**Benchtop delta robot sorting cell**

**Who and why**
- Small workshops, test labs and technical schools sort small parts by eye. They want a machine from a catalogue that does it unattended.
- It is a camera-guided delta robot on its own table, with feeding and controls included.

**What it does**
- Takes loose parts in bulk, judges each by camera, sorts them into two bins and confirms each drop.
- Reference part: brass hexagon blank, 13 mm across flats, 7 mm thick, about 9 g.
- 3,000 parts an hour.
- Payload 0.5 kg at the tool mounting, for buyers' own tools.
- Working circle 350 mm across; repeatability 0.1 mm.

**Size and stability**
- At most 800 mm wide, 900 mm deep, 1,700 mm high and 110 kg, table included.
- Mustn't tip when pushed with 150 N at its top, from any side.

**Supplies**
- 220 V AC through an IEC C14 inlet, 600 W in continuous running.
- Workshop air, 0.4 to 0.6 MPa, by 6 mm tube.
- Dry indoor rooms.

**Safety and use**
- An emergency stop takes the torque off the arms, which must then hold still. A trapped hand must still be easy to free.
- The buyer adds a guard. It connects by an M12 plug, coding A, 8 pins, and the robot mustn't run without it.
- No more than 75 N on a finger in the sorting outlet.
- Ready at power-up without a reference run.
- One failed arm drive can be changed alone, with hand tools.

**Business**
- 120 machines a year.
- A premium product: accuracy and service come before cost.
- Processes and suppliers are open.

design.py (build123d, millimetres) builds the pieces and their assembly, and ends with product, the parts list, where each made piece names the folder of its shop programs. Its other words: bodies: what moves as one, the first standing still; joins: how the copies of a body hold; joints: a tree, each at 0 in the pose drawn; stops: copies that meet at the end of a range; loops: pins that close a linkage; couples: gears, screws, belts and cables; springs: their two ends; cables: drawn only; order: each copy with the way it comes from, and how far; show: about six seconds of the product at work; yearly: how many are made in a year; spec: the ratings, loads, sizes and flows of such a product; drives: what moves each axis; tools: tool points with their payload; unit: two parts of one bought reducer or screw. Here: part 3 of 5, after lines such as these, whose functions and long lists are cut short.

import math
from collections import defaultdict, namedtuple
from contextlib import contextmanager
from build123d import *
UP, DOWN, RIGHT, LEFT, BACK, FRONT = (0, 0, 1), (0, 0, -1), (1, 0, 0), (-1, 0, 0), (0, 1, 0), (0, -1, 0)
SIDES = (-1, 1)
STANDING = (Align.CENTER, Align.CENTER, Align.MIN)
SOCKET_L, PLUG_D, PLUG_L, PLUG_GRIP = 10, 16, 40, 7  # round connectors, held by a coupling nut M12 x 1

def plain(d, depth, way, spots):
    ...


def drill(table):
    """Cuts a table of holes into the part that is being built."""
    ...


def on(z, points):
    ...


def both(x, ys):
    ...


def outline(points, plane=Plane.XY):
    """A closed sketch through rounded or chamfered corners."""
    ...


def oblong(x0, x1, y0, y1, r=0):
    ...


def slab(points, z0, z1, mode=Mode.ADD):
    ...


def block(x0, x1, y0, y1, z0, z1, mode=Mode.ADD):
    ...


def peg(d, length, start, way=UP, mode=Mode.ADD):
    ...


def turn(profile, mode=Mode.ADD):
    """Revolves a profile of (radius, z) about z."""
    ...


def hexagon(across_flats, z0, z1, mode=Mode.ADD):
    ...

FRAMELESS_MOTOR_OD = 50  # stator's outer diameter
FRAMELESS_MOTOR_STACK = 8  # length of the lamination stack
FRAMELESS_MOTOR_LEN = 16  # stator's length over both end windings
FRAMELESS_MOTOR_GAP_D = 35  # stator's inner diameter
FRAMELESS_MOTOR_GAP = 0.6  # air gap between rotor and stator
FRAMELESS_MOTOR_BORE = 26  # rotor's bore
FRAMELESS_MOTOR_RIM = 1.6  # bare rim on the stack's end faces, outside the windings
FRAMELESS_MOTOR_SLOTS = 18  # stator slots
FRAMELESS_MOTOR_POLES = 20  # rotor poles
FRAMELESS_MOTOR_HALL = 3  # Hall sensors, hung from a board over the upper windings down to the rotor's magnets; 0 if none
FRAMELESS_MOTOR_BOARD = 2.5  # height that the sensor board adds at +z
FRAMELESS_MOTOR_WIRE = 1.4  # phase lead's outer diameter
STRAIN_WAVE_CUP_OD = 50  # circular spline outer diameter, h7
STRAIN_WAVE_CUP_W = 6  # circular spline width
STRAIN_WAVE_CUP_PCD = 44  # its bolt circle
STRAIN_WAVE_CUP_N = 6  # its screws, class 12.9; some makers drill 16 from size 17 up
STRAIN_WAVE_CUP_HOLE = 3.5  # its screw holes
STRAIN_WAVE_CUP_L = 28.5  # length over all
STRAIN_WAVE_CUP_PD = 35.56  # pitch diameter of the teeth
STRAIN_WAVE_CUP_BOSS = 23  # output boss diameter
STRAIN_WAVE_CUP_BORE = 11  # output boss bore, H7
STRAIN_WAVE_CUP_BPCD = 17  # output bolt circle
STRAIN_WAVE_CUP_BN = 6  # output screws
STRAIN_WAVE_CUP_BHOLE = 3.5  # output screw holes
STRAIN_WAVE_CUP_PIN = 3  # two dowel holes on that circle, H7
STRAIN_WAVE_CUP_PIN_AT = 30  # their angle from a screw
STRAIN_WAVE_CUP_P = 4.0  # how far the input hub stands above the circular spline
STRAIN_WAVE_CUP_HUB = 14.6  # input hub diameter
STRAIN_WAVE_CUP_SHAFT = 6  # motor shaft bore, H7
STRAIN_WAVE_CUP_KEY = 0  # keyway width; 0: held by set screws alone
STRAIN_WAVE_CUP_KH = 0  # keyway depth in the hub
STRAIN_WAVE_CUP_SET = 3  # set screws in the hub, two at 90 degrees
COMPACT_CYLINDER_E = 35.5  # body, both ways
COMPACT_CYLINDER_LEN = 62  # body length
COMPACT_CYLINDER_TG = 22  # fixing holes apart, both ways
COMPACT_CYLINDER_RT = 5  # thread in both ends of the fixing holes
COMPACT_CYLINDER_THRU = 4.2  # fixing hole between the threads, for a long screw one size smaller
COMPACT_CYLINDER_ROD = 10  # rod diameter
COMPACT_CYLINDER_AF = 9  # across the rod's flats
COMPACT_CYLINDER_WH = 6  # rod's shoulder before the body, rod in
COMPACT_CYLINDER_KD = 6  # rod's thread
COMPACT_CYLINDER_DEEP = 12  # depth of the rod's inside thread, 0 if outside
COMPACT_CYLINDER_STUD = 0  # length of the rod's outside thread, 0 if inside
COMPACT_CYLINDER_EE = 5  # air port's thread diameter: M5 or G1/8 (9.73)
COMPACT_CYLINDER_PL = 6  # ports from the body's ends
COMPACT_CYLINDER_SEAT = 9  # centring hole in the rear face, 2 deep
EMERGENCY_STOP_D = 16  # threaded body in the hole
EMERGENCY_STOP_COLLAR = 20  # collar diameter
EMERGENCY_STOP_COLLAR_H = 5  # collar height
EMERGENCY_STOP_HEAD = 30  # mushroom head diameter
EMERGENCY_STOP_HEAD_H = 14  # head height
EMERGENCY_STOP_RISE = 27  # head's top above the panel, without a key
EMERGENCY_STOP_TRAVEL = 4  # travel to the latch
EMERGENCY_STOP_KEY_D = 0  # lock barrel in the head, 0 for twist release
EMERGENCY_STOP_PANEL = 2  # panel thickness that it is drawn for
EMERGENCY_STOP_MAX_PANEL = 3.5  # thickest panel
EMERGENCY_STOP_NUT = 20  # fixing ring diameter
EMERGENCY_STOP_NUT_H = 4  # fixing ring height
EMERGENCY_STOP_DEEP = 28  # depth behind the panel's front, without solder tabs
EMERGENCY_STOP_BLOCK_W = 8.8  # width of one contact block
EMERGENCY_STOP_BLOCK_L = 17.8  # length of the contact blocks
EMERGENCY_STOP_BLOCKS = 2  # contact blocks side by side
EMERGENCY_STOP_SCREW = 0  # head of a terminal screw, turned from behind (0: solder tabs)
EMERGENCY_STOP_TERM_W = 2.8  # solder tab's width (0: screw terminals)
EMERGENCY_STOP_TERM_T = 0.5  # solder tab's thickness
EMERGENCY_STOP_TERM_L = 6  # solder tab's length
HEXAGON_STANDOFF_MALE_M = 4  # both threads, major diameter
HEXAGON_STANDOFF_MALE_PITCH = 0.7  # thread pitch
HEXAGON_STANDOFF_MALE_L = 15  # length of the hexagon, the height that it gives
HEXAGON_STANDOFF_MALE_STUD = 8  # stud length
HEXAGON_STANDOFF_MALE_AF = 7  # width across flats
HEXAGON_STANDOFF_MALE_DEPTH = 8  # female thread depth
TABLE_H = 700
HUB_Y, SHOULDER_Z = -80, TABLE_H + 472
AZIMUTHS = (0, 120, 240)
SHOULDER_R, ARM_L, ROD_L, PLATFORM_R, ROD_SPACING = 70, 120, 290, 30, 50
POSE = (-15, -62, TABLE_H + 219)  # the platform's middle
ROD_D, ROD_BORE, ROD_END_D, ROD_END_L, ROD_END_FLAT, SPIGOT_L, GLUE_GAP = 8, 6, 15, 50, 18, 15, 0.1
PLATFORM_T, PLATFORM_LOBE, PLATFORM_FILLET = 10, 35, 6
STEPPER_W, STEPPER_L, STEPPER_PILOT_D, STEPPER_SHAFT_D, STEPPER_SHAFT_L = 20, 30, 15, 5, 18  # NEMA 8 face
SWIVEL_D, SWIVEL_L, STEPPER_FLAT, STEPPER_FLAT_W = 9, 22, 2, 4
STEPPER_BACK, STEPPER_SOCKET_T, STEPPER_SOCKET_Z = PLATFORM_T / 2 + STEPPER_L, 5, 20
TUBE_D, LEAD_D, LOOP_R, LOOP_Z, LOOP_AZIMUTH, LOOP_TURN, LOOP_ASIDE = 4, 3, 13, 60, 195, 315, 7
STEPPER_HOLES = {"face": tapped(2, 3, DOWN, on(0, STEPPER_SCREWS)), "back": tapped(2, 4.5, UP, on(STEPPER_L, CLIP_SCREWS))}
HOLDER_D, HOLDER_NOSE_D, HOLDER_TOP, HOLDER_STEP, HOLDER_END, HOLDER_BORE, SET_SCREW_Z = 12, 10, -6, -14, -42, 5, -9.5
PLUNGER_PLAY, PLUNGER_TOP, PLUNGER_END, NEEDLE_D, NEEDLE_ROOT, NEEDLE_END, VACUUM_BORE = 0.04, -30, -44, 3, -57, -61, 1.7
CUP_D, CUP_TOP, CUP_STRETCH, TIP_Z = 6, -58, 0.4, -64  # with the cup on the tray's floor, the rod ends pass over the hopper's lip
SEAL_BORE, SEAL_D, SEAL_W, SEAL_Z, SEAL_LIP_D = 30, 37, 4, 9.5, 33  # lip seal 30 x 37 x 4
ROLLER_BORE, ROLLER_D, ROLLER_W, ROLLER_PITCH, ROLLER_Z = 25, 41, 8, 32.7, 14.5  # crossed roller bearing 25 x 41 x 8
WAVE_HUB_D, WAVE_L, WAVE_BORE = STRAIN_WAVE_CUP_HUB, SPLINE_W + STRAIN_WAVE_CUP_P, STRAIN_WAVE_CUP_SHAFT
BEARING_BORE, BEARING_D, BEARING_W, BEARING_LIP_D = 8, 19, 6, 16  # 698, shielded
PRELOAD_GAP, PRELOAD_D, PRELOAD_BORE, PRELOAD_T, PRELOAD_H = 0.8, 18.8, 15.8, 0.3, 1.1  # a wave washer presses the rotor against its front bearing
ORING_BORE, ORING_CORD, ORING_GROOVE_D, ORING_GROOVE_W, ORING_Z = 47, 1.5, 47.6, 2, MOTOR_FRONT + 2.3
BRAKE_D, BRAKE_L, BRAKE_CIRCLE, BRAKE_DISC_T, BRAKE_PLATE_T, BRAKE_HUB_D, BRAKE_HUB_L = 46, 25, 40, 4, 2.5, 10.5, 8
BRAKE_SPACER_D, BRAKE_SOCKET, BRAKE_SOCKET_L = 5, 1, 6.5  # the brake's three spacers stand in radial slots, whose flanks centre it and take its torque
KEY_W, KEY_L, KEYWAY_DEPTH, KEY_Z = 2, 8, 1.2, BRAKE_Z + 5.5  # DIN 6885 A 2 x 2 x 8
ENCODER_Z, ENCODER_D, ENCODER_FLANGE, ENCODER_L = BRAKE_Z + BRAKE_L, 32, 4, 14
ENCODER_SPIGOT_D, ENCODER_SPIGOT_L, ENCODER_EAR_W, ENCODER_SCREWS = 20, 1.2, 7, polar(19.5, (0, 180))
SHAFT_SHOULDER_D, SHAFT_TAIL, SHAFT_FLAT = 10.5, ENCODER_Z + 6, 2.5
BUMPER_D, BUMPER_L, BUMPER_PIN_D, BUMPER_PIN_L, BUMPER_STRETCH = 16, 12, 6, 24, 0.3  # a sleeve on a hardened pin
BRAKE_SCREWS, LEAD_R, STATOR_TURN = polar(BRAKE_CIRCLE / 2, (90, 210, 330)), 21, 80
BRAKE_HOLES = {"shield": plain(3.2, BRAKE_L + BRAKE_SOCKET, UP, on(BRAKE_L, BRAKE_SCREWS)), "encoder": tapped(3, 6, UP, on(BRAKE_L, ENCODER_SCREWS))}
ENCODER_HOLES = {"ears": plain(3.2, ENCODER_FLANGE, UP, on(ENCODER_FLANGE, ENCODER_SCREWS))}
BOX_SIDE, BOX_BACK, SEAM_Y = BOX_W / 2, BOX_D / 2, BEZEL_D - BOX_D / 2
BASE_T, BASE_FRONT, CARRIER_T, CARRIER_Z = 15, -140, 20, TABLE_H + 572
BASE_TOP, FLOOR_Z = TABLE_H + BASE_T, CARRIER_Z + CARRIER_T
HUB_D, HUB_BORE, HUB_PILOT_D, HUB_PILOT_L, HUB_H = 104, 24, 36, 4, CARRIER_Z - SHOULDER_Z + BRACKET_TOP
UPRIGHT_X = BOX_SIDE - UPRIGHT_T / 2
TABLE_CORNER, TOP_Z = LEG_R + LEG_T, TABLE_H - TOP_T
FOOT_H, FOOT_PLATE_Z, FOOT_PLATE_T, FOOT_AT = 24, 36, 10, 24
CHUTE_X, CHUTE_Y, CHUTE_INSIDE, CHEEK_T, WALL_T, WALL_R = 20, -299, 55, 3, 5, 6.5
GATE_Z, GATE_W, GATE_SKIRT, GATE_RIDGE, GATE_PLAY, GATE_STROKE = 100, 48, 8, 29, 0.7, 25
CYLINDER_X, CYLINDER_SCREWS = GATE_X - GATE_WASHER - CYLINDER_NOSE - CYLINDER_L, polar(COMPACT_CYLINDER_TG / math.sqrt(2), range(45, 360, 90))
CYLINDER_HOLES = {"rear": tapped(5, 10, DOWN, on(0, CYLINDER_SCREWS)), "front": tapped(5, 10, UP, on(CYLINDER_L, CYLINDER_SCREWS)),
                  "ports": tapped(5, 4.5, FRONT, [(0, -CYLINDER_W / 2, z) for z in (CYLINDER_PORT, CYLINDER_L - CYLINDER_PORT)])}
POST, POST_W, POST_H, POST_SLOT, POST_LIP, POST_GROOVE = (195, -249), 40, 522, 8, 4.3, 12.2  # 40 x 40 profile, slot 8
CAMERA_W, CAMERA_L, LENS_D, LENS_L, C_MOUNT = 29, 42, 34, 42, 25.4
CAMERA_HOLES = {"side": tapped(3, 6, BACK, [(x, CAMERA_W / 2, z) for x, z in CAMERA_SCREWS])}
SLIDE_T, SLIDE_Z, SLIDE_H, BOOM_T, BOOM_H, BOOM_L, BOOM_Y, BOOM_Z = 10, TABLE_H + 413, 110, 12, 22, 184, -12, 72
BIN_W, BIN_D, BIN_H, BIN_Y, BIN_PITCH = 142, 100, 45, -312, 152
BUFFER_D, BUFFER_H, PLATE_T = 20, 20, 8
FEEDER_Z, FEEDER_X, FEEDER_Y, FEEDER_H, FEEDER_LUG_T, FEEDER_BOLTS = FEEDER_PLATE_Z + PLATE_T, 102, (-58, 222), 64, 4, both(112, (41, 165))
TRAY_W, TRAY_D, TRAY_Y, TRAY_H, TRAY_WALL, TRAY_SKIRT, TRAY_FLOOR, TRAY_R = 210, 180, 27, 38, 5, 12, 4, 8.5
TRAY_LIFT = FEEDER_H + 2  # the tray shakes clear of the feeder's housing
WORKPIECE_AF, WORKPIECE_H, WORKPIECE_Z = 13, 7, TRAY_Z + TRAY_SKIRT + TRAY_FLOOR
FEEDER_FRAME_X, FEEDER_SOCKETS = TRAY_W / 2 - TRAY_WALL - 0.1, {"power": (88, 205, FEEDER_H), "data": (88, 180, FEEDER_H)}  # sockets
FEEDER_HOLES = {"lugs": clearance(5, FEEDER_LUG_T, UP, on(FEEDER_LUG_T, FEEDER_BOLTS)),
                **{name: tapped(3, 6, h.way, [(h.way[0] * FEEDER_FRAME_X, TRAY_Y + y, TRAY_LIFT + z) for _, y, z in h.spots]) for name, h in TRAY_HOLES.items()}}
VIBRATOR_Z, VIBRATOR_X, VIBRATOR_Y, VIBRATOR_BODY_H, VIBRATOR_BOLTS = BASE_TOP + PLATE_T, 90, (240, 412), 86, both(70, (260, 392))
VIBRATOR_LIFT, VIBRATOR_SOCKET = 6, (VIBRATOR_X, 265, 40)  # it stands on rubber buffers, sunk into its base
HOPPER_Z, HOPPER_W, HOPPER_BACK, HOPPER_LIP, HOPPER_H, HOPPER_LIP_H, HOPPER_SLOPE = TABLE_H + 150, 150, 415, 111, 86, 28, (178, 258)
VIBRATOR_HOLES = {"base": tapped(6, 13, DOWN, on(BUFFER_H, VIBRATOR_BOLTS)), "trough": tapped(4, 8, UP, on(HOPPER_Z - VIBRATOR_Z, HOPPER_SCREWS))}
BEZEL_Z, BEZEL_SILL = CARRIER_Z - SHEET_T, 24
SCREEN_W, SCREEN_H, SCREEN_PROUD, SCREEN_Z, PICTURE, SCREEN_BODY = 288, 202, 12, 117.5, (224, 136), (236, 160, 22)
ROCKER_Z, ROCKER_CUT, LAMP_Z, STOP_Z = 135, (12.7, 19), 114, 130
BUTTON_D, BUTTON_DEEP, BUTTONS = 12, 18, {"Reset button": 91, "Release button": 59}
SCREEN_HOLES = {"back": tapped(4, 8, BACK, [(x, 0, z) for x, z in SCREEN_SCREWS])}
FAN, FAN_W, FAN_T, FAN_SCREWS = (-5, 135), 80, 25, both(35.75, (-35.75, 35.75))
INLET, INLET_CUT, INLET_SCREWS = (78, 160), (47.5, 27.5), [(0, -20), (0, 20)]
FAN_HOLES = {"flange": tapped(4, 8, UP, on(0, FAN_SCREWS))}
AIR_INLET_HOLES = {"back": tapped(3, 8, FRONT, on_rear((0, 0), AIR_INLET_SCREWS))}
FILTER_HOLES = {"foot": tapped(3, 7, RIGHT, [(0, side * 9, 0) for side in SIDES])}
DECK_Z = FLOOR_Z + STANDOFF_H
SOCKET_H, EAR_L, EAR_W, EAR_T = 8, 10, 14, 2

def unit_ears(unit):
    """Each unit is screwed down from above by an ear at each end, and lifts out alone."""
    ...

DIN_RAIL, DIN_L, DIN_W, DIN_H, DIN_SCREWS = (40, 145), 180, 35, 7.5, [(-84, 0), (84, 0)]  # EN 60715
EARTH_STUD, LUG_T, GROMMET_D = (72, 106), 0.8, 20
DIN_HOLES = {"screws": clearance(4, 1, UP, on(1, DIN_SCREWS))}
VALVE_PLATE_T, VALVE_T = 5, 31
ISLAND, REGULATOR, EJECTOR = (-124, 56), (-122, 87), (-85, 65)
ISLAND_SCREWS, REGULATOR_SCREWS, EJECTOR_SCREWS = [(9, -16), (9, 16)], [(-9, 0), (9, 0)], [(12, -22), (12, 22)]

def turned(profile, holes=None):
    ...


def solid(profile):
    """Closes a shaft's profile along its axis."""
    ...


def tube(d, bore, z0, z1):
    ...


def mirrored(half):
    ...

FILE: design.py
def make_levelling_foot():
    with BuildPart() as foot:
        turn(solid([(25, -FOOT_H), (25, 4 - FOOT_H), (10, -9), (5, -9), (5, 50)]))
        hexagon(13, -6, 0)
    return foot.part


def make_buffer():
    with BuildPart() as buffer:
        turn(solid([(3, -12), (3, 0), (BUFFER_D / 2, 0), (BUFFER_D / 2, BUFFER_H)]))
        peg(6, 9, (0, 0, BUFFER_H), DOWN, Mode.SUBTRACT)
    return buffer.part


def make_bumper():
    bore = (BUMPER_PIN_D - BUMPER_STRETCH) / 2
    return turned([(bore, 0), (BUMPER_D / 2, 0, 1), (BUMPER_D / 2, BUMPER_L, 1), (bore, BUMPER_L)])


# ---------------------------------------------------------------- bought pieces: shoulder drive and tool

def ring_of_holes(d, z0, z1, spots):
    return {"bolts": plain(d, z1 - z0, UP, on(z1, spots))}


def make_lip_seal(bore, d):
    r, lip = d / 2, bore / 2
    return turned([(lip + 0.4, 0), (r, 0), (r, SEAL_W), (r - 1, SEAL_W), (r - 1, 1), (lip + 1.2, 1), (lip + 1, 3.4), (lip, 3.4), (lip, 2.8)])


def make_o_ring():
    with BuildPart() as ring:
        Torus((ORING_BORE + ORING_CORD) / 2, ORING_CORD / 2)
    return ring.part


def make_roller_outer_ring():
    r, mid = ROLLER_PITCH / 2 + 0.25, ROLLER_W / 2
    return turned([(r, 0), (ROLLER_D / 2, 0, -0.4), (ROLLER_D / 2, ROLLER_W, -0.4), (r, ROLLER_W), (r, mid + 2.1), (r + 2.1, mid), (r, mid - 2.1)])


def make_roller_inner_ring():
    r, mid = ROLLER_PITCH / 2 - 0.25, ROLLER_W / 2  # the row of rollers is drawn as one ridge
    return turned([(ROLLER_BORE / 2, 0, -0.4), (r, 0), (r, mid - 2.1), (r + 0.25, mid - 2.1), (r + 2.35, mid), (r + 0.25, mid + 2.1), (r, mid + 2.1),
                   (r, ROLLER_W), (ROLLER_BORE / 2, ROLLER_W, -0.4)])


def make_bearing_outer_ring():
    return turned([(6, 0), (BEARING_D / 2, 0, -0.3), (BEARING_D / 2, BEARING_W, -0.3), (6, BEARING_W)])


def make_bearing_inner_ring():
    return tube(11.5, BEARING_BORE, 0, BEARING_W)


def make_wave_washer():
    """Three waves, drawn a little higher than the gap that they press in."""
    rise = (PRELOAD_H - PRELOAD_T) / 2
    with BuildPart() as washer:
        for start in (0, 180):
            heights = {a: rise * math.cos(math.radians(3 * a)) for a in range(start, start + 181, 15)}
            loft([outline(oblong(PRELOAD_BORE / 2, PRELOAD_D / 2, z - PRELOAD_T / 2, z + PRELOAD_T / 2), Plane.XZ.rotated((0, 0, a))) for a, z in heights.items()], ruled=True)
    return washer.part


def make_brake_body():
    low = BRAKE_DISC_T + 0.1
    with BuildPart() as brake:
        turn([(5.75, low), (BRAKE_D / 2 - 0.5, low), (BRAKE_D / 2 - 0.5, low + BRAKE_PLATE_T), (BRAKE_D / 2, low + BRAKE_PLATE_T),
              (BRAKE_D / 2, BRAKE_L, -0.5), (5.75, BRAKE_L)])
        for spot in on(-BRAKE_SOCKET, BRAKE_SCREWS):
            peg(BRAKE_SPACER_D - 0.02, low + BRAKE_SOCKET, spot)
        peg(ENCODER_SPIGOT_D, ENCODER_SPIGOT_L + 0.3, (0, 0, BRAKE_L), DOWN, Mode.SUBTRACT)
        drill(BRAKE_HOLES)
    return brake.part


def make_brake_disc():
    with BuildPart() as disc:
        turn([(WAVE_BORE / 2, 0), (16.5, 0), (16.5, BRAKE_DISC_T), (BRAKE_HUB_D / 2, BRAKE_DISC_T), (BRAKE_HUB_D / 2, BRAKE_HUB_L), (WAVE_BORE / 2, BRAKE_HUB_L)])
        block(-KEY_W / 2, KEY_W / 2, 0, WAVE_BORE / 2 + 1, 0, BRAKE_HUB_L, Mode.SUBTRACT)
    return disc.part


def make_encoder():
    spigot = (ENCODER_SPIGOT_D - 0.02) / 2
    with BuildPart() as encoder:
        with BuildSketch():
            SlotCenterToCenter(math.dist(*ENCODER_SCREWS), ENCODER_EAR_W)
        extrude(amount=ENCODER_FLANGE)
        turn(solid([(spigot, -ENCODER_SPIGOT_L, -0.3), (spigot, 0), (ENCODER_D / 2, 0), (ENCODER_D / 2, ENCODER_L, 1)]))
        peg(12, ENCODER_SPIGOT_L + 8.5, (0, 0, -ENCODER_SPIGOT_L), UP, Mode.SUBTRACT)
        drill(ENCODER_HOLES)
    return encoder.part


def make_encoder_magnet():
    return turned([(WAVE_BORE / 2, 0.5), (5, 0.5), (5, 8), (0, 8), (0, SHAFT_TAIL - ENCODER_Z), (WAVE_BORE / 2, SHAFT_TAIL - ENCODER_Z)])


def make_rod():
    return tube(ROD_D, ROD_BORE, ROD_END_L, ROD_L - ROD_END_L)


def make_stepper():
    half = STEPPER_W / 2
    with BuildPart() as motor:
        slab([(x, y, -1.2) for x, y, _ in oblong(-half, half, -half, half)], 0, STEPPER_L)
        peg(STEPPER_PILOT_D - 0.05, 1.5, (0, 0, 0), DOWN)
        block(-half - STEPPER_SOCKET_T, -half, -5, 5, STEPPER_SOCKET_Z - 7, STEPPER_SOCKET_Z)  # socket, which looks up
        Hole(STEPPER_SHAFT_D / 2 + 0.03)
        peg(10.2, 14.2, (0, 0, 7.9), UP, Mode.SUBTRACT)
        drill(STEPPER_HOLES)
    return motor.part


def make_stepper_shaft():
    r, flat = (STEPPER_SHAFT_D - 0.02) / 2, SET_SCREW_Z - PLATFORM_T / 2
    with BuildPart() as shaft:
        turn([(1.25, -STEPPER_SHAFT_L), (r, -STEPPER_SHAFT_L), (r, 8), (5, 8), (5, 22), (r, 22), (r, STEPPER_L + 5), (1.25, STEPPER_L + 5)])
        block(STEPPER_FLAT, STEPPER_SHAFT_D, -r, r, flat - STEPPER_FLAT_W / 2, flat + STEPPER_FLAT_W / 2, Mode.SUBTRACT)
    return shaft.part


def make_swivel():
    with BuildPart() as swivel:
        turn(solid([(SWIVEL_D / 2, 0), (SWIVEL_D / 2, SWIVEL_L, 1)]))
        peg(STEPPER_SHAFT_D + 0.06, 5.2, (0, 0, 0), UP, Mode.SUBTRACT)
        Hole(1.25)
        peg(TUBE_D, 12, (0, 0, SWIVEL_L), DOWN, Mode.SUBTRACT)  # push-in port
    return swivel.part


def make_cup():
    r, bore = NEEDLE_D / 2, (NEEDLE_D - CUP_STRETCH) / 2
    return turned([(bore, CUP_TOP), (r + 0.8, CUP_TOP), (r + 0.8, NEEDLE_END - 1.2), (CUP_D / 2, TIP_Z), (CUP_D / 2 - 0.5, TIP_Z),
                   (VACUUM_BORE / 2, NEEDLE_END - 1.5), (VACUUM_BORE / 2, NEEDLE_END), (bore, NEEDLE_END)])


# ---------------------------------------------------------------- bought pieces: electrics

def make_unit(unit):
    """A case that stands on its edge, with cooling grooves in its sides and keyed sockets on top."""
    length, width, height = unit.size
    with BuildPart() as case:
        slab(oblong(-length / 2, length / 2, -width / 2, width / 2, 1.5), 0, height)
        with Locations((0, 0, height / 2)):
            with GridLocations(12, width, int(length // 12) - 1, 2):
                Box(5, 4, 0.7 * height, mode=Mode.SUBTRACT)
        with Locations(*[(x, 0, height) for x in unit.sockets.values()]):
            Box(14, 10, SOCKET_H, align=STANDING)
        slab(oblong(-length / 2 - EAR_L, length / 2 + EAR_L, -EAR_W / 2, EAR_W / 2, 3), 0, EAR_T)
        drill({"ears": unit_ears(unit)})
    return case.part


def make_din_rail():
    with BuildPart() as rail:
        half = [(12.5, 1), (12.5, DIN_H), (DIN_W / 2, DIN_H), (DIN_W / 2, DIN_H - 1), (13.5, DIN_H - 1), (13.5, 0)]
        extrude(outline(mirrored(half), Plane.YZ), DIN_L / 2, both=True)
        drill(DIN_HOLES)
    return rail.part


def make_din_device(width, depth, height, ways):
    """A module that hooks under both lips of the top-hat rail, with a row of terminals on each shoulder."""
    lip = DIN_W / 2
    half = [(lip, DIN_H), (lip, DIN_H - 1), (lip - 1.5, DIN_H - 1), (lip - 1.5, 3), (depth / 2, 3), (depth / 2, 0.7 * height), (depth / 4, 0.7 * height), (depth / 4, height)]
    with BuildPart() as device:
        extrude(outline(mirrored(half), Plane.YZ), width / 2, both=True)
        with Locations((0, 0, 0.7 * height)):
            with GridLocations(width / len(ways), 0.75 * depth, len(ways), 2):
                Cylinder(2, 6, mode=Mode.SUBTRACT)
    return device.part


def make_screen():
    w, h, depth = SCREEN_BODY
    with BuildPart() as screen:
        extrude(outline(oblong(-SCREEN_W / 2, SCREEN_W / 2, -SCREEN_H / 2, SCREEN_H / 2, 5), Plane.XZ), SCREEN_PROUD, dir=FRONT)
        chamfer(screen.faces().sort_by(Axis.Y)[0].edges(), 2)
        block(-PICTURE[0] / 2, PICTURE[0] / 2, -SCREEN_PROUD, 2 - SCREEN_PROUD, -PICTURE[1] / 2, PICTURE[1] / 2, Mode.SUBTRACT)
        block(-w / 2, w / 2, 0, depth, -h / 2, h / 2)
        block(-20, 40, depth, depth + 6, 40, 52)  # sockets
        drill(SCREEN_HOLES)
    return screen.part


def make_screen_glass():
    with BuildPart() as glass:
        w, h = (size / 2 - 1 for size in PICTURE)  # bonded on its bed, with room round its edge
        block(-w, w, 0.8 - SCREEN_PROUD, 2 - SCREEN_PROUD, -h, h)
    return glass.part


def make_fan():
    with BuildPart() as fan:
        slab(oblong(-FAN_W / 2, FAN_W / 2, -FAN_W / 2, FAN_W / 2, 4), -FAN_T, 0)
        Hole(38)
        peg(35, FAN_T - 2, (0, 0, 0), DOWN)
        with Locations((0, 0, -1.5)):
            with PolarLocations(27.5, 4):
                Box(23, 3, 3)
        with Locations(*[Rot(0, 0, k * 360 / 7) * Pos(26, 0, -13) * Rot(40, 0, 0) for k in range(7)]):
            Box(20, 18, 1)
        drill(FAN_HOLES)
    return fan.part


def make_mains_inlet():
    w, h = INLET_CUT
    with BuildPart() as inlet:
        slab([(-26, -15.5, 2), (-8, -15.5), (-5, -25, 3), (5, -25, 3), (8, -15.5), (26, -15.5, 2), (26, 15.5, 2), (8, 15.5), (5, 25, 3), (-5, 25, 3), (-8, 15.5), (-26, 15.5, 2)], 0, 3)
        slab(oblong(0.2 - w / 2, w / 2 - 0.2, 0.2 - h / 2, h / 2 - 0.2, 1.5), -50, 0)
        slab([(-22, -12, -4), (-5, -12), (-5, 12), (-22, 12, -4)], -13, 3, Mode.SUBTRACT)  # IEC 60320 C14
        block(10, 21, -9, 9, 3, 7)  # switch
        drill(ring_of_holes(3.4, 0, 3, INLET_SCREWS))
    return inlet.part


def make_rocker():
    w, h = ROCKER_CUT
    with BuildPart() as switch:
        block(-h / 2 - 0.02, h / 2 + 0.02, -w / 2, w / 2, -11, 0)
        block(-10.5, 10.5, -7.5, 7.5, 0, 2)
        extrude(outline([(-8.3, 2), (8.3, 2), (8.3, 5.1), (-8.3, 3)], Plane.XZ), 5, both=True)
        block(-3.9, 3.9, -2.4, 2.4, -17.1, -11)
    return switch.part


def make_button():
    r = BUTTON_D / 2
    with BuildPart() as button:
        turn(solid([(r, 4 - BUTTON_DEEP), (r, 0), (r + 1, 0), (r + 1, 1.5, -0.6), (r - 1.5, 1.5), (r - 1.5, 3, 0.5)]))
        for side in SIDES:
            block(-1, 1, side * 2.5 - 0.25, side * 2.5 + 0.25, -BUTTON_DEEP, 4 - BUTTON_DEEP)
    return button.part


def make_lamp():
    return turned(solid([(1, -4), (1, 0), (2.9, 0), (2.9, 1), (2.5, 1), (2.5, 8.6, 2.4)]))


def make_ring_terminal():
    with BuildPart() as terminal:
        turn(oblong(2.15, 4, 0, LUG_T))
        block(3, 8, -1.5, 1.5, 0, LUG_T)
        peg(4.5, 10, (7, 0, 2.3), RIGHT)
    return terminal.part


def make_camera():
    half = CAMERA_W / 2
    with BuildPart() as camera:
        slab([(x, y, -1.5) for x, y, _ in oblong(-half, half, -half, half)], 0, CAMERA_L)
        peg(C_MOUNT, 5, (0, 0, 0), UP, Mode.SUBTRACT)
        drill(CAMERA_HOLES)
    return camera.part


def make_camera_plug():
    return turned(solid([(7, CAMERA_L), (7, CAMERA_L + 10, -1), (5, CAMERA_L + 10), (4, CAMERA_L + 20)]))


def make_lens():
    r = LENS_D / 2
    return turned([(0, 3 - LENS_L), (r - 4, 3 - LENS_L), (r - 3, -LENS_L), (r, -LENS_L, -1), (r, -30), (r - 2, -30), (r - 2, -24), (r, -24), (r, -16), (r - 2, -16),
                   (r - 2, -9), (r, -9), (r, -3), (r - 3, -3), (r - 3, 0), (C_MOUNT / 2, 0), (C_MOUNT / 2, 4), (0, 4)])


# ---------------------------------------------------------------- bought pieces: air, feeder, bins

def collar(start, way, d=4):
    """A push-in port for a tube of d."""
    peg(d + 5, 7, start, way)
    peg(d, 7, start, way, Mode.SUBTRACT)


ISLAND_PORTS = {"supply": (-14, 24, 6), "tool": (0, 24, 4), "filter": (14, 24, 4), "gate back": (-14, 8, 4), "gate out": (0, 8, 4)}  # y, z and the tube's size
ISLAND_SOCKET, ISLAND_INPUTS = (-16, 15, 9), {"vacuum": (11, -21, 15), "gate": (-6, -21, 15)}
FEED_Z, FEED_DEPTH = 15, 12  # island and ejector face each other with sunk push-in ports


def make_valve_island():
    with BuildPart() as island:
        block(-16, 16, -21, 21, 0, VALVE_T)
        with Locations((-5.5, 0, VALVE_T)):
            with GridLocations(0, 10.5, 1, 4):  # four valves on the manifold
                Box(19, 9.5, 10, align=STANDING)
        peg(3, 3, (10, 5, VALVE_T))  # the blow-off's needle throttle and its knob
        peg(6, 4, (10, 5, VALVE_T + 3))
        for y, z, d in ISLAND_PORTS.values():
            collar((-16, y, z), LEFT, d)
        peg(4, FEED_DEPTH, (16, 0, FEED_Z), LEFT, Mode.SUBTRACT)
        peg(12, SOCKET_L, ISLAND_SOCKET, LEFT)
        for spot in ISLAND_INPUTS.values():
            peg(8, 4, spot, FRONT)
        drill(ring_of_holes(3.4, 0, VALVE_T, ISLAND_SCREWS))
    return island.part


def make_regulator():
    with BuildPart() as regulator:
        slab(oblong(-14, 14, -8, 8, 2), 0, VALVE_T)
        for z in (8, 23):
            collar((-14, 0, z), LEFT, 6)
        drill(ring_of_holes(3.4, 0, VALVE_T, REGULATOR_SCREWS))
    return regulator.part


def make_regulator_knob():
    with BuildPart() as knob:
        peg(7, 8, (0, 8, VALVE_T / 2), BACK)
        peg(11, 12, (0, 14, VALVE_T / 2), BACK)
    return knob.part


def make_ejector():
    with BuildPart() as ejector:
        slab(oblong(-18, 18, -28, 28, 2), 0, VALVE_T)
        collar((5, 28, 10), BACK)
        peg(4, FEED_DEPTH, (-18, ISLAND[1] - EJECTOR[1], FEED_Z), RIGHT, Mode.SUBTRACT)
        block(18, 22, -16, 16, 6, 24)  # vacuum switch
        drill(ring_of_holes(3.4, 0, VALVE_T, EJECTOR_SCREWS))
    return ejector.part


def make_silencer():
    with BuildPart() as silencer:
        peg(13, 26, (-6, -16, VALVE_T + 6.5), BACK)
        block(-11, -1, 10, 26, VALVE_T, VALVE_T + 11)
    return silencer.part


def make_filter():
    with BuildPart() as body:
        peg(14, 40, (-10, -20, 0), BACK)
        block(-6, 0, -14, 14, -4, 4)
        for side in SIDES:
            collar((-10, side * 20, 0), (0, side, 0))
        drill(FILTER_HOLES)
    return body.part


def make_air_inlet():
    with BuildPart() as inlet:
        block(-9, 9, 0, 20, -17, 17)
        collar((0, 20, 0), BACK, 6)
        collar((0, 10, 17), UP, 6)
        drill(AIR_INLET_HOLES)
    return inlet.part


def make_elbow():
    with BuildPart() as elbow:
        peg(5, 4, (0, 0, 0), DOWN)
        hexagon(8, 0, 4)
        peg(8, 12, (0, 0, 4))
        peg(10.5, 22, (-3.5, 0, 12), RIGHT)
        peg(4, 15, (18.5, 0, 12), LEFT, Mode.SUBTRACT)
        hexagon(7, 17.5, 19.5)  # the throttle's lock nut, needle and knob
        peg(3, 7, (0, 0, 16))
        peg(5, 3, (0, 0, 23))
    return elbow.part


SWITCH_L, SWITCH_W, SWITCH_H, SWITCH_EYE, GROOVE_DEPTH = 22, 5.2, 4.2, 18, 4.5  # it senses the piston's magnet 18 from its tail


def make_cylinder_switch():
    """It drops into a T-groove of the cylinder, and its own screw wedges it there."""
    with BuildPart() as switch:
        block(0, SWITCH_H, -SWITCH_W / 2, SWITCH_W / 2, 0, SWITCH_L)
        peg(3, 1, (SWITCH_H, 0, SWITCH_L - 3), LEFT, Mode.SUBTRACT)
    return switch.part


def make_feeder():
    front, back = FEEDER_Y
    frame = TRAY_D / 2 - TRAY_WALL - 0.1
    with BuildPart() as feeder:
        slab(oblong(-FEEDER_X, FEEDER_X, front, back, 3), 0, FEEDER_H)
        slab(oblong(-FEEDER_FRAME_X, FEEDER_FRAME_X, TRAY_Y - frame, TRAY_Y + frame, TRAY_R), FEEDER_H, TRAY_LIFT + TRAY_SKIRT)
        slab(oblong(-90, 90, TRAY_Y - 75, TRAY_Y + 75, 5), TRAY_LIFT + 3, TRAY_LIFT + TRAY_SKIRT, Mode.SUBTRACT)  # the backlight's window
        for x, y in FEEDER_BOLTS:
            slab(oblong(x - 11, x + 11, y - 11, y + 11, 4), 0, FEEDER_LUG_T)
        extrude(outline(oblong(-82, -22, 34, 56, 5), Plane.XZ.offset(-front)), 1, dir=BACK, mode=Mode.SUBTRACT)  # rating plate's recess
        for spot in FEEDER_SOCKETS.values():
            peg(12, SOCKET_L, spot)
        drill(FEEDER_HOLES)
    return feeder.part


def make_feeder_screws():
    with BuildPart() as heads:
        for x, z in both(FEEDER_X - 8, (12, FEEDER_H - 12)):
            peg(7, 2, (x, FEEDER_Y[0], z), FRONT)
        for x, z in both(FEEDER_X, (14, 36)):
            peg(7, 2, (x, 135, z), (x, 0, 0))
    return heads.part


def make_vibrator():
    with BuildPart() as base:
        slab(oblong(-VIBRATOR_X, VIBRATOR_X, *VIBRATOR_Y, 3), VIBRATOR_LIFT, VIBRATOR_BODY_H - 2)
        for spot in on(0, VIBRATOR_BOLTS):
            peg(BUFFER_D + 8, BUFFER_H, spot, UP, Mode.SUBTRACT)
        peg(12, SOCKET_L, VIBRATOR_SOCKET, RIGHT)
        drill({"base": VIBRATOR_HOLES["base"]})
    return base.part


def make_vibrator_head():
    top = HOPPER_Z - VIBRATOR_Z
    with BuildPart() as head:
        slab(oblong(-VIBRATOR_X, VIBRATOR_X, *VIBRATOR_Y, 3), VIBRATOR_BODY_H - 2, VIBRATOR_BODY_H)
        for y in (268, 384):  # two packs of leaf springs
            leaf = [(y, VIBRATOR_BODY_H), (y + 4, VIBRATOR_BODY_H), (y + 12, top - 12), (y + 8, top - 12)]
            extrude(outline(leaf, Plane.YZ), 22, both=True)
        block(-28, 28, 268, 402, top - 12, top)
        drill({"trough": VIBRATOR_HOLES["trough"]})
    return head.part


def make_bin():
    x, y, taper, wall = BIN_W / 2 - 4, BIN_D / 2 - 4, 3, 2
    with BuildPart() as tub:
        loft([outline(oblong(-x + k, x - k, -y + k, y - k, 5), Plane.XY.offset(z)) for z, k in ((0, taper), (BIN_H, 0))])
        slab(oblong(-BIN_W / 2, BIN_W / 2, -BIN_D / 2, BIN_D / 2, 7), BIN_H - 5, BIN_H)
        with GridLocations(27, 0, 5, 1):
            Box(2.5, 2 * y + 2, BIN_H, align=STANDING)
        with GridLocations(0, 27, 1, 3):
            Box(2 * x + 2, 2.5, BIN_H, align=STANDING)
        loft([outline(oblong(-x + k, x - k, -y + k, y - k, 3), Plane.XY.offset(z)) for z, k in ((wall, taper + wall), (BIN_H, wall))], mode=Mode.SUBTRACT)
    return tub.part


def make_workpiece():
    with BuildPart() as blank:
        hexagon(WORKPIECE_AF, 0, WORKPIECE_H)
    return blank.part


def make_post_cap():
    with BuildPart() as cap:
        slab([(x, y, -2) for x, y, _ in oblong(-POST_W / 2, POST_W / 2, -POST_W / 2, POST_W / 2)], 0, 3)
        with PolarLocations(POST_W / 2 - POST_LIP / 2, 4):
            Box(POST_LIP, POST_SLOT + 0.06, 6, align=(Align.CENTER, Align.CENTER, Align.MAX))
    return cap.part


# ---------------------------------------------------------------- bought pieces: units from their data sheets

def make_frameless_motor_stack():
    with BuildPart() as stack:
        with Locations((0, 0, FRAMELESS_MOTOR_STACK / 2)):
            Cylinder(FRAMELESS_MOTOR_OD / 2, FRAMELESS_MOTOR_STACK)
            Cylinder(FRAMELESS_MOTOR_GAP_D / 2, FRAMELESS_MOTOR_STACK, mode=Mode.SUBTRACT)
        with Locations((0, 0, FRAMELESS_MOTOR_STACK / 2)):
            with PolarLocations(FRAMELESS_MOTOR_GAP_D / 2, FRAMELESS_MOTOR_SLOTS):
                Box(2.4, 1.2, FRAMELESS_MOTOR_STACK, mode=Mode.SUBTRACT)  # slot mouths between the teeth
    return stack.part


def make_frameless_motor_windings():
    tall = (FRAMELESS_MOTOR_LEN - FRAMELESS_MOTOR_STACK) / 2
    outer, inner = FRAMELESS_MOTOR_OD / 2 - FRAMELESS_MOTOR_RIM, FRAMELESS_MOTOR_GAP_D / 2 + 1.3
    with BuildPart() as windings:
        for z in (-tall / 2, FRAMELESS_MOTOR_STACK + tall / 2):
            with Locations((0, 0, z)):
                Cylinder(outer, tall)
                Cylinder(inner, tall, mode=Mode.SUBTRACT)
        ends = windings.edges().filter_by(GeomType.CIRCLE).group_by(Axis.Z)
        chamfer(ends[0] + ends[-1], tall * 0.3)
        for z in (-tall, FRAMELESS_MOTOR_STACK + tall):
            with Locations((0, 0, z)):
                with PolarLocations((outer + inner) / 2, FRAMELESS_MOTOR_SLOTS):
                    Box(outer - inner + 2, 0.5 + FRAMELESS_MOTOR_OD / 150, tall * 1.5, mode=Mode.SUBTRACT)  # between the coils
    return windings.part


def make_frameless_motor_rotor():
    outer = FRAMELESS_MOTOR_GAP_D / 2 - FRAMELESS_MOTOR_GAP
    with BuildPart() as rotor:
        with Locations((0, 0, FRAMELESS_MOTOR_STACK / 2)):
            Cylinder(outer, FRAMELESS_MOTOR_STACK + 4)  # the magnets stand 2 mm out at each end
            Cylinder(FRAMELESS_MOTOR_BORE / 2, FRAMELESS_MOTOR_STACK + 4, mode=Mode.SUBTRACT)
            with PolarLocations(outer, FRAMELESS_MOTOR_POLES):
                Box((outer - FRAMELESS_MOTOR_BORE / 2) * 1.1, 0.5, FRAMELESS_MOTOR_STACK + 4, mode=Mode.SUBTRACT)  # between the magnets
    return rotor.part

def make_frameless_motor_leads():
    top = (FRAMELESS_MOTOR_LEN + FRAMELESS_MOTOR_STACK) / 2
    mid = (FRAMELESS_MOTOR_OD / 2 - FRAMELESS_MOTOR_RIM + FRAMELESS_MOTOR_GAP_D / 2 + 1.3) / 2
    with BuildPart() as leads:
        for k in (-1, 0, 1):  # three phases; the first 15 mm of about 300
            with Locations(Location((0, 0, 0), (0, 0, 180 + (k + 0.5) * 360 / FRAMELESS_MOTOR_SLOTS)) * Location((mid, 0, top + 7.5))):
                Cylinder(FRAMELESS_MOTOR_WIRE / 2, 15)
        if FRAMELESS_MOTOR_HALL:
            with BuildPart(mode=Mode.ADD):
                with Locations((0, 0, top + 0.6)):
                    Cylinder(mid + 2, 1.2)
                    Cylinder(FRAMELESS_MOTOR_GAP_D / 2 + 0.4, 1.2, mode=Mode.SUBTRACT)
                    Box(FRAMELESS_MOTOR_OD, FRAMELESS_MOTOR_OD, 9, align=(Align.MAX, Align.CENTER, Align.CENTER), mode=Mode.SUBTRACT)
                for k in (-1, 0, 1):  # the sensors reach down beside the magnets' ends, 120 electrical degrees apart
                    with Locations(Location((0, 0, 0), (0, 0, k * 240 / FRAMELESS_MOTOR_POLES)) * Location((FRAMELESS_MOTOR_GAP_D / 2 + 0.65, 0, FRAMELESS_MOTOR_STACK + 0.2))):
                        Box(1, 2.8, top + 0.8 - FRAMELESS_MOTOR_STACK, align=(Align.CENTER, Align.CENTER, Align.MIN))
                for k in (-2, -1, 0, 1, 2):
                    with Locations((mid, k * 1.4, top + FRAMELESS_MOTOR_BOARD / 2)):
                        Box(1.2, 1.2, FRAMELESS_MOTOR_BOARD)  # pads of the five thin sensor leads
    return leads.part


def make_strain_wave_cup_circular_spline():
    with BuildPart() as ring:
        Cylinder(STRAIN_WAVE_CUP_OD / 2, STRAIN_WAVE_CUP_W, align=(Align.CENTER, Align.CENTER, Align.MIN))
        chamfer(ring.edges().filter_by(GeomType.CIRCLE), 0.01 * STRAIN_WAVE_CUP_OD)
        Hole(0.501 * STRAIN_WAVE_CUP_PD)  # the fine teeth (0.2 to 1 mm high) are drawn as smooth faces
        with PolarLocations(STRAIN_WAVE_CUP_PCD / 2, STRAIN_WAVE_CUP_N):
            Hole(STRAIN_WAVE_CUP_HOLE / 2)
    return ring.part


def make_strain_wave_cup_flexspline():
    r, t = 0.4965 * STRAIN_WAVE_CUP_PD, 0.012 * STRAIN_WAVE_CUP_PD  # outside radius and wall of the cup
    low, b = STRAIN_WAVE_CUP_P + STRAIN_WAVE_CUP_W - STRAIN_WAVE_CUP_L, STRAIN_WAVE_CUP_BOSS / 2
    with BuildPart() as cup:
        with BuildSketch(Plane.XZ):
            with BuildLine():
                Polyline((0, low), (b, low), (b, low + t / 2), (r - 4 * t, low + t / 2), (r - t / 2, low + 4 * t), (r - t / 2, -t), (r, 0), (r, STRAIN_WAVE_CUP_W),
                         (r - 1.5 * t, STRAIN_WAVE_CUP_W), (r - 1.5 * t, -t), (r - 1.5 * t, low + 4.5 * t), (r - 4.5 * t, low + 1.5 * t), (b, low + 1.5 * t), (b, low + 7 * t), (0, low + 7 * t), close=True)
            make_face()
        revolve(axis=Axis.Z)
        Hole(STRAIN_WAVE_CUP_BORE / 2)
        with PolarLocations(STRAIN_WAVE_CUP_BPCD / 2, STRAIN_WAVE_CUP_BN):
            Hole(STRAIN_WAVE_CUP_BHOLE / 2)
        with PolarLocations(STRAIN_WAVE_CUP_BPCD / 2, 2, STRAIN_WAVE_CUP_PIN_AT):
            Hole(STRAIN_WAVE_CUP_PIN / 2)
    return cup.part


def make_strain_wave_cup_wave_generator():
    ball, mid = 0.07 * STRAIN_WAVE_CUP_PD, 0.41 * STRAIN_WAVE_CUP_PD  # balls of the thin bearing and their circle; its ellipse (a few tenths) isn't drawn
    up = (Align.CENTER, Align.CENTER, Align.MAX)
    with BuildPart() as plug:
        with Locations((0, 0, STRAIN_WAVE_CUP_W - 0.3)):
            Cylinder(0.475 * STRAIN_WAVE_CUP_PD, STRAIN_WAVE_CUP_W - 0.3, align=up)
        with BuildSketch(Plane.XY.offset(STRAIN_WAVE_CUP_W)):  # gap between the races, where the balls show
            Circle(mid + 0.4 * ball)
            Circle(mid - 0.4 * ball, mode=Mode.SUBTRACT)
        extrude(amount=-STRAIN_WAVE_CUP_W / 2, mode=Mode.SUBTRACT)
        with Locations((0, 0, STRAIN_WAVE_CUP_W / 2)):
            with PolarLocations(mid, 23):
                Sphere(ball / 2)
        with Locations((0, 0, STRAIN_WAVE_CUP_W + STRAIN_WAVE_CUP_P)):
            Cylinder(STRAIN_WAVE_CUP_HUB / 2, STRAIN_WAVE_CUP_W + STRAIN_WAVE_CUP_P, align=up)
            Hole(STRAIN_WAVE_CUP_SHAFT / 2)
            if STRAIN_WAVE_CUP_KEY:
                with Locations((0, STRAIN_WAVE_CUP_SHAFT / 4 + STRAIN_WAVE_CUP_KH / 2, 0)):
                    Box(STRAIN_WAVE_CUP_KEY, STRAIN_WAVE_CUP_SHAFT / 2 + STRAIN_WAVE_CUP_KH, 3 * (STRAIN_WAVE_CUP_W + STRAIN_WAVE_CUP_P), mode=Mode.SUBTRACT)
        with Locations(Location((0, -STRAIN_WAVE_CUP_HUB / 4, STRAIN_WAVE_CUP_W + STRAIN_WAVE_CUP_P / 2), (90, 0, 0)), Location((STRAIN_WAVE_CUP_HUB / 4, 0, STRAIN_WAVE_CUP_W + STRAIN_WAVE_CUP_P / 2), (0, 90, 0))):
            Cylinder(STRAIN_WAVE_CUP_SET / 2, STRAIN_WAVE_CUP_HUB / 2, mode=Mode.SUBTRACT)
    return plug.part


def make_compact_cylinder_body():
    cap, half = 2 * COMPACT_CYLINDER_PL, COMPACT_CYLINDER_E / 2
    corners = [(x, y) for x in (-COMPACT_CYLINDER_TG / 2, COMPACT_CYLINDER_TG / 2) for y in (-COMPACT_CYLINDER_TG / 2, COMPACT_CYLINDER_TG / 2)]
    low, high = (Align.CENTER, Align.CENTER, Align.MIN), (Align.CENTER, Align.CENTER, Align.MAX)
    with BuildPart() as body:
        for z, side, height in ((0, COMPACT_CYLINDER_E, cap), (cap, COMPACT_CYLINDER_E - 0.6, COMPACT_CYLINDER_LEN - 2 * cap), (COMPACT_CYLINDER_LEN - cap, COMPACT_CYLINDER_E, cap)):  # cap, barrel, cap
            with BuildSketch(Plane.XY.offset(z)):
                RectangleRounded(side, side, 0.1 * COMPACT_CYLINDER_E)
            extrude(amount=height)
        with BuildSketch(Plane.XY.offset(cap)):  # T-grooves for sensors, on three sides of the barrel
            with Locations((half - 1, 0), (1 - half, 0)):
                Rectangle(3, 5.2)
            with Locations((half - 3.4, 0), (3.4 - half, 0)):
                Rectangle(2.2, 6.4)
            with Locations((0, half - 1)):
                Rectangle(5.2, 3)
            with Locations((0, half - 3.4)):
                Rectangle(6.4, 2.2)
        extrude(amount=COMPACT_CYLINDER_LEN - 2 * cap, mode=Mode.SUBTRACT)
        with Locations(*[(x, y, 0) for x, y in corners]):
            Cylinder(COMPACT_CYLINDER_THRU / 2, COMPACT_CYLINDER_LEN, align=low, mode=Mode.SUBTRACT)
            Cylinder(COMPACT_CYLINDER_RT / 2, 2 * COMPACT_CYLINDER_RT, align=low, mode=Mode.SUBTRACT)
        with Locations(*[(x, y, COMPACT_CYLINDER_LEN) for x, y in corners]):
            Cylinder(COMPACT_CYLINDER_RT / 2, 2 * COMPACT_CYLINDER_RT, align=high, mode=Mode.SUBTRACT)
        with Locations(*[Location((0, -half, z), (90, 0, 0)) for z in (COMPACT_CYLINDER_PL, COMPACT_CYLINDER_LEN - COMPACT_CYLINDER_PL)]):
            Cylinder(COMPACT_CYLINDER_EE / 2, 4.5 if COMPACT_CYLINDER_EE == 5 else 7.5, align=high, mode=Mode.SUBTRACT)  # air ports
        Cylinder(COMPACT_CYLINDER_SEAT / 2, 2, align=low, mode=Mode.SUBTRACT)
        with Locations((0, 0, COMPACT_CYLINDER_LEN)):
            Cylinder(COMPACT_CYLINDER_ROD / 2 + 0.1, COMPACT_CYLINDER_LEN - cap, align=high, mode=Mode.SUBTRACT)
            Cylinder(COMPACT_CYLINDER_ROD / 2 + 2, 1, align=high, mode=Mode.SUBTRACT)  # the rod seal's seat
    return body.part


def make_compact_cylinder_rod():
    top = COMPACT_CYLINDER_LEN + COMPACT_CYLINDER_WH
    low, high = (Align.CENTER, Align.CENTER, Align.MIN), (Align.CENTER, Align.CENTER, Align.MAX)
    with BuildPart() as rod:
        with Locations((0, 0, top)):
            Cylinder(COMPACT_CYLINDER_ROD / 2, top - 2 * COMPACT_CYLINDER_PL - 0.5, align=high)
        chamfer(rod.faces().sort_by(Axis.Z)[-1].edges(), 0.5)
        with Locations((COMPACT_CYLINDER_AF / 2 + 5, 0, top), (-COMPACT_CYLINDER_AF / 2 - 5, 0, top)):
            Box(10, COMPACT_CYLINDER_ROD, COMPACT_CYLINDER_WH - 1, align=high, mode=Mode.SUBTRACT)  # flats for a spanner
        with Locations((0, 0, top)):
            if COMPACT_CYLINDER_STUD:
                Cylinder(COMPACT_CYLINDER_KD / 2, COMPACT_CYLINDER_STUD, align=low)
            else:
                Cylinder(COMPACT_CYLINDER_KD / 2, COMPACT_CYLINDER_DEEP, align=high, mode=Mode.SUBTRACT)
    return rod.part


def make_emergency_stop_body():
    with BuildPart() as body:
        Cylinder(EMERGENCY_STOP_COLLAR / 2, EMERGENCY_STOP_COLLAR_H, align=(Align.CENTER, Align.CENTER, Align.MIN))
        fillet(body.edges().group_by(Axis.Z)[-1], 1.2)
        Cylinder(EMERGENCY_STOP_D / 2, EMERGENCY_STOP_MAX_PANEL + EMERGENCY_STOP_NUT_H + 2, rotation=(180, 0, 0), align=(Align.CENTER, Align.CENTER, Align.MIN))
        with Locations((0, 0, EMERGENCY_STOP_COLLAR_H)):
            Cylinder(0.41 * EMERGENCY_STOP_D + 0.15, 2 * EMERGENCY_STOP_TRAVEL + 2, mode=Mode.SUBTRACT)  # the head's stem slides here
    return body.part


def make_emergency_stop_head():
    with BuildPart() as head:
        with Locations((0, 0, EMERGENCY_STOP_RISE - EMERGENCY_STOP_HEAD_H / 2)):
            Cylinder(EMERGENCY_STOP_HEAD / 2, EMERGENCY_STOP_HEAD_H)
        fillet(head.edges().group_by(Axis.Z)[-1], 0.5 * EMERGENCY_STOP_HEAD_H)
        fillet(head.edges().group_by(Axis.Z)[0], 1.5)
        with Locations((0, 0, EMERGENCY_STOP_COLLAR_H - 0.8)):
            Cylinder(0.41 * EMERGENCY_STOP_D, EMERGENCY_STOP_RISE - EMERGENCY_STOP_COLLAR_H - 2, align=(Align.CENTER, Align.CENTER, Align.MIN))
        if EMERGENCY_STOP_KEY_D:
            with Locations((0, 0, EMERGENCY_STOP_RISE - 1)):
                Cylinder(EMERGENCY_STOP_KEY_D / 2, 5, align=(Align.CENTER, Align.CENTER, Align.MIN))
            with Locations((0, 0, EMERGENCY_STOP_RISE + 4)):
                Box(2, 0.55 * EMERGENCY_STOP_KEY_D, 6, mode=Mode.SUBTRACT)  # keyway
        else:
            with BuildSketch(Plane.XY.offset(EMERGENCY_STOP_RISE)):  # arrows that show the way to turn
                for a in (0, 120, 240):
                    SlotArc(CenterArc((0, 0), 0.19 * EMERGENCY_STOP_HEAD, a, 60), 0.035 * EMERGENCY_STOP_HEAD)
                    with Locations(Location((0.19 * EMERGENCY_STOP_HEAD * math.cos(math.radians(a)), 0.19 * EMERGENCY_STOP_HEAD * math.sin(math.radians(a)), 0), (0, 0, a + 30))):
                        RegularPolygon(0.07 * EMERGENCY_STOP_HEAD, 3)
            extrude(amount=-0.7, mode=Mode.SUBTRACT)
    return head.part


def make_emergency_stop_nut():
    with BuildPart() as nut:
        with Locations((0, 0, -EMERGENCY_STOP_PANEL - EMERGENCY_STOP_NUT_H / 2)):
            Cylinder(EMERGENCY_STOP_NUT / 2, EMERGENCY_STOP_NUT_H)
            with PolarLocations(EMERGENCY_STOP_NUT / 2, 12):
                Cylinder(0.05 * EMERGENCY_STOP_NUT, EMERGENCY_STOP_NUT_H, mode=Mode.SUBTRACT)
            Cylinder(EMERGENCY_STOP_D / 2, EMERGENCY_STOP_NUT_H, mode=Mode.SUBTRACT)
    return nut.part


def make_emergency_stop_contacts():
    top = -EMERGENCY_STOP_MAX_PANEL - EMERGENCY_STOP_NUT_H - 2
    with BuildPart() as contacts:
        with Locations((0, 0, top - 3)):
            Box(EMERGENCY_STOP_COLLAR, EMERGENCY_STOP_COLLAR, 6)  # coupling on the body's end
        fillet(contacts.edges().filter_by(Axis.Z), 2)
        with Locations((0, 0, (top - 6 - EMERGENCY_STOP_DEEP) / 2)):
            with GridLocations(EMERGENCY_STOP_BLOCK_W, 0, EMERGENCY_STOP_BLOCKS, 1):
                Box(EMERGENCY_STOP_BLOCK_W - 0.3, EMERGENCY_STOP_BLOCK_L, EMERGENCY_STOP_DEEP + top - 6)
        if EMERGENCY_STOP_SCREW:
            with GridLocations(EMERGENCY_STOP_BLOCK_W, EMERGENCY_STOP_BLOCK_L, EMERGENCY_STOP_BLOCKS, 2):
                with Locations((0, 0, 8 - EMERGENCY_STOP_DEEP)):
                    Box(4.5, 12, 4.5, mode=Mode.SUBTRACT)  # the wire goes in at the block's end
            with GridLocations(EMERGENCY_STOP_BLOCK_W, EMERGENCY_STOP_BLOCK_L - 10, EMERGENCY_STOP_BLOCKS, 2):
                with Locations((0, 0, -EMERGENCY_STOP_DEEP)):
                    Cylinder(EMERGENCY_STOP_SCREW / 2 + 0.5, 6, mode=Mode.SUBTRACT)
                with Locations((0, 0, 2.2 - EMERGENCY_STOP_DEEP)):
                    Cylinder(EMERGENCY_STOP_SCREW / 2, 2.4)  # terminal screw, sunk
                with Locations((0, 0, 1 - EMERGENCY_STOP_DEEP)):
                    Box(EMERGENCY_STOP_SCREW, 1, 1.6, mode=Mode.SUBTRACT)
        else:
            with Locations((0, 0, -EMERGENCY_STOP_DEEP - EMERGENCY_STOP_TERM_L / 2)):
                with GridLocations(EMERGENCY_STOP_BLOCK_W, EMERGENCY_STOP_BLOCK_L - 1.6 * EMERGENCY_STOP_TERM_W, EMERGENCY_STOP_BLOCKS, 2):
                    Box(EMERGENCY_STOP_TERM_W, EMERGENCY_STOP_TERM_T, EMERGENCY_STOP_TERM_L)
    return contacts.part


def make_hexagon_standoff_male_standoff():
    up, down = (Align.CENTER, Align.CENTER, Align.MIN), (Align.CENTER, Align.CENTER, Align.MAX)
    with BuildPart() as standoff:
        Cylinder(0.59 * HEXAGON_STANDOFF_MALE_AF, HEXAGON_STANDOFF_MALE_L, align=up)
        chamfer(standoff.edges().filter_by(GeomType.CIRCLE), 0.08 * HEXAGON_STANDOFF_MALE_AF)  # turned ends, which cut the hexagon's corners
        with BuildSketch():
            RegularPolygon(HEXAGON_STANDOFF_MALE_AF / 2, 6, major_radius=False, rotation=30)
        extrude(amount=HEXAGON_STANDOFF_MALE_L, mode=Mode.INTERSECT)
        with Locations((0, 0, HEXAGON_STANDOFF_MALE_L)):
            Cylinder(HEXAGON_STANDOFF_MALE_M / 2, HEXAGON_STANDOFF_MALE_DEPTH, align=down, mode=Mode.SUBTRACT)  # female thread, at its major diameter
        Cylinder(HEXAGON_STANDOFF_MALE_M / 2 - 0.65 * HEXAGON_STANDOFF_MALE_PITCH, 1.5 * HEXAGON_STANDOFF_MALE_PITCH, align=down)  # undercut
        with Locations((0, 0, -1.5 * HEXAGON_STANDOFF_MALE_PITCH)):
            Cylinder(HEXAGON_STANDOFF_MALE_M / 2, HEXAGON_STANDOFF_MALE_STUD - 1.5 * HEXAGON_STANDOFF_MALE_PITCH, align=down)  # stud
        chamfer(standoff.edges().group_by(Axis.Z)[0], 0.6 * HEXAGON_STANDOFF_MALE_PITCH)
    return standoff.part


# ---------------------------------------------------------------- the linkage's geometry

def frame(origin, x_dir, z_dir):
    return Plane(origin, x_dir, z_dir).location


def facing(origin, z_dir):
    return Plane(origin, z_dir=z_dir).location


def point(at, *spot):
    return tuple((at * Pos(*spot)).position)


def heading(at, way):
    return tuple(Vector(point(at, way)) - at.position)


def against(way):
    return tuple(-Vector(way))


def arm_angles(platform):
    """Each upper arm's angle down from level, with the platform's middle at that place."""
    angles = []
    for azimuth in AZIMUTHS:
        v = (Vector(platform) - Vector(0, HUB_Y, SHOULDER_Z)).rotate(Axis.Z, -azimuth)
        out = v.X + PLATFORM_R - SHOULDER_R
        reach = math.hypot(out, v.Z)
        angles.append(math.degrees(math.atan2(-v.Z, out) - math.acos((ARM_L ** 2 + reach ** 2 + v.Y ** 2 - ROD_L ** 2) / (2 * ARM_L * reach))))
    return angles


ANGLES = arm_angles(POSE)
DRIVES = [Pos(0, HUB_Y, SHOULDER_Z) * Rot(0, 0, a) * Pos(SHOULDER_R, 0, 0) * Rot(-90, 0, 0) for a in AZIMUTHS]
ARMS = [drive * Rot(0, 0, angle) for drive, angle in zip(DRIVES, ANGLES)]
AXES = [heading(drive, UP) for drive in DRIVES]
PLATFORM = Pos(POSE)
RODS = [(k, side) for k in range(3) for side in SIDES]


def balls(k, side):
    """A rod's ball at the elbow and its ball at the platform."""
    return point(ARMS[k], ARM_L, 0, side * ROD_SPACING / 2), point(PLATFORM * Rot(0, 0, AZIMUTHS[k]), PLATFORM_R, side * ROD_SPACING / 2, 0)


def rod_end(k, side, end):
    """z along the rod from that ball, x away from the other rod of the pair."""
    here, there = (Vector(ball) for ball in balls(k, side)[::-1 if end else 1])
    along, out = (there - here).normalized(), Vector(AXES[k]) * side
    return frame(here, out - along * out.dot(along), along)


def rod_body(k, side):
    return f"rod {RODS.index((k, side)) + 1}"


# ---------------------------------------------------------------- every copy's place, in the order of assembly

# Screws, bearing nuts and ball studs in the drives, the linkage, the gate, the feeder and the hopper go in with medium threadlocker.
places, bodies, joins, springs, benches = defaultdict(list), defaultdict(list), [], [], [[]]


def copy(piece, at, body="frame"):
    places[piece].append(at)
    bodies[body].append(f"{piece}-{len(places[piece])}")
    return bodies[body][-1]


def step(names, way=UP, travel=40, **words):
    benches[-1].append({"put": names, "from": list(way), "travel": travel, **words})
    return names


def put(piece, at, way=UP, travel=40, body="frame", **words):
    return step([copy(piece, at, body)], way, travel, **words)[0]


def put_all(piece, ats, way=UP, travel=40, body="frame"):
    return step([copy(piece, at, body) for at in ats], way, travel)


def fasten(piece, at, holes, body="frame", lift=0, travel=None):
    """Screws, nuts or glands in a row of holes of the piece that stands at that place."""
    seats = [at * facing(Vector(spot) + Vector(holes.way) * (lift - holes.seat), holes.way) for spot in holes.spots]
    return put_all(piece, seats, heading(at, holes.way), travel or holes.depth + 12, body)


def dowel(piece, at, holes, into, body="frame"):
    seats = [at * facing(Vector(spot) - Vector(holes.way) * holes.depth, holes.way) for spot in holes.spots]
    join("press", into, *put_all(piece, seats, heading(at, holes.way), holes.depth + 2, body))


def join(how, base, *others):
    joins.extend([other, base, how] for other in others)


@contextmanager
def bench(name, way, travel):
    """What is put inside is built aside, and then goes in as one."""
    benches.append([])
    yield
    steps = benches.pop()
    benches[-1].append({"group": name, "steps": steps})
    step(["@" + name], way, travel)


TOP, BASE, CARRIER, HUB = Pos(0, 0, TOP_Z), Pos(0, 0, TABLE_H), Pos(0, 0, CARRIER_Z), Pos(0, HUB_Y, CARRIER_Z - HUB_H)
UPRIGHTS = [frame((side * UPRIGHT_X, 0, BASE_TOP), BACK, RIGHT) for side in SIDES]
DECK, COVER, REAR, BEZEL = Pos(0, 0, DECK_Z), Pos(0, 0, FLOOR_Z), Pos(0, BOX_BACK, FLOOR_Z), Pos(0, -BOX_BACK, BEZEL_Z)
VALVES, FILTER = frame((-BOX_SIDE, 0, CARRIER_Z), FRONT, LEFT), Pos(-BOX_SIDE, 128, FLOOR_Z + 135)
ISLAND_AT, REGULATOR_AT, EJECTOR_AT = (VALVES * Pos(*spot, VALVE_PLATE_T) for spot in (ISLAND, REGULATOR, EJECTOR))
CHUTE, CYLINDER = Pos(CHUTE_X, CHUTE_Y, TABLE_H), frame((CYLINDER_X, CHUTE_Y, TABLE_H + GATE_Z), FRONT, RIGHT)
ELBOWS = [CYLINDER * frame(spot, way, FRONT) for spot, way in zip(CYLINDER_HOLES["ports"].spots, (DOWN, LEFT))]
SLIDE = frame((POST[0] - POST_W / 2, POST[1], SLIDE_Z), FRONT, LEFT)
BOOM = Pos(POST[0] - POST_W / 2 - SLIDE_T, POST[1] + BOOM_Y, SLIDE_Z + BOOM_Z)
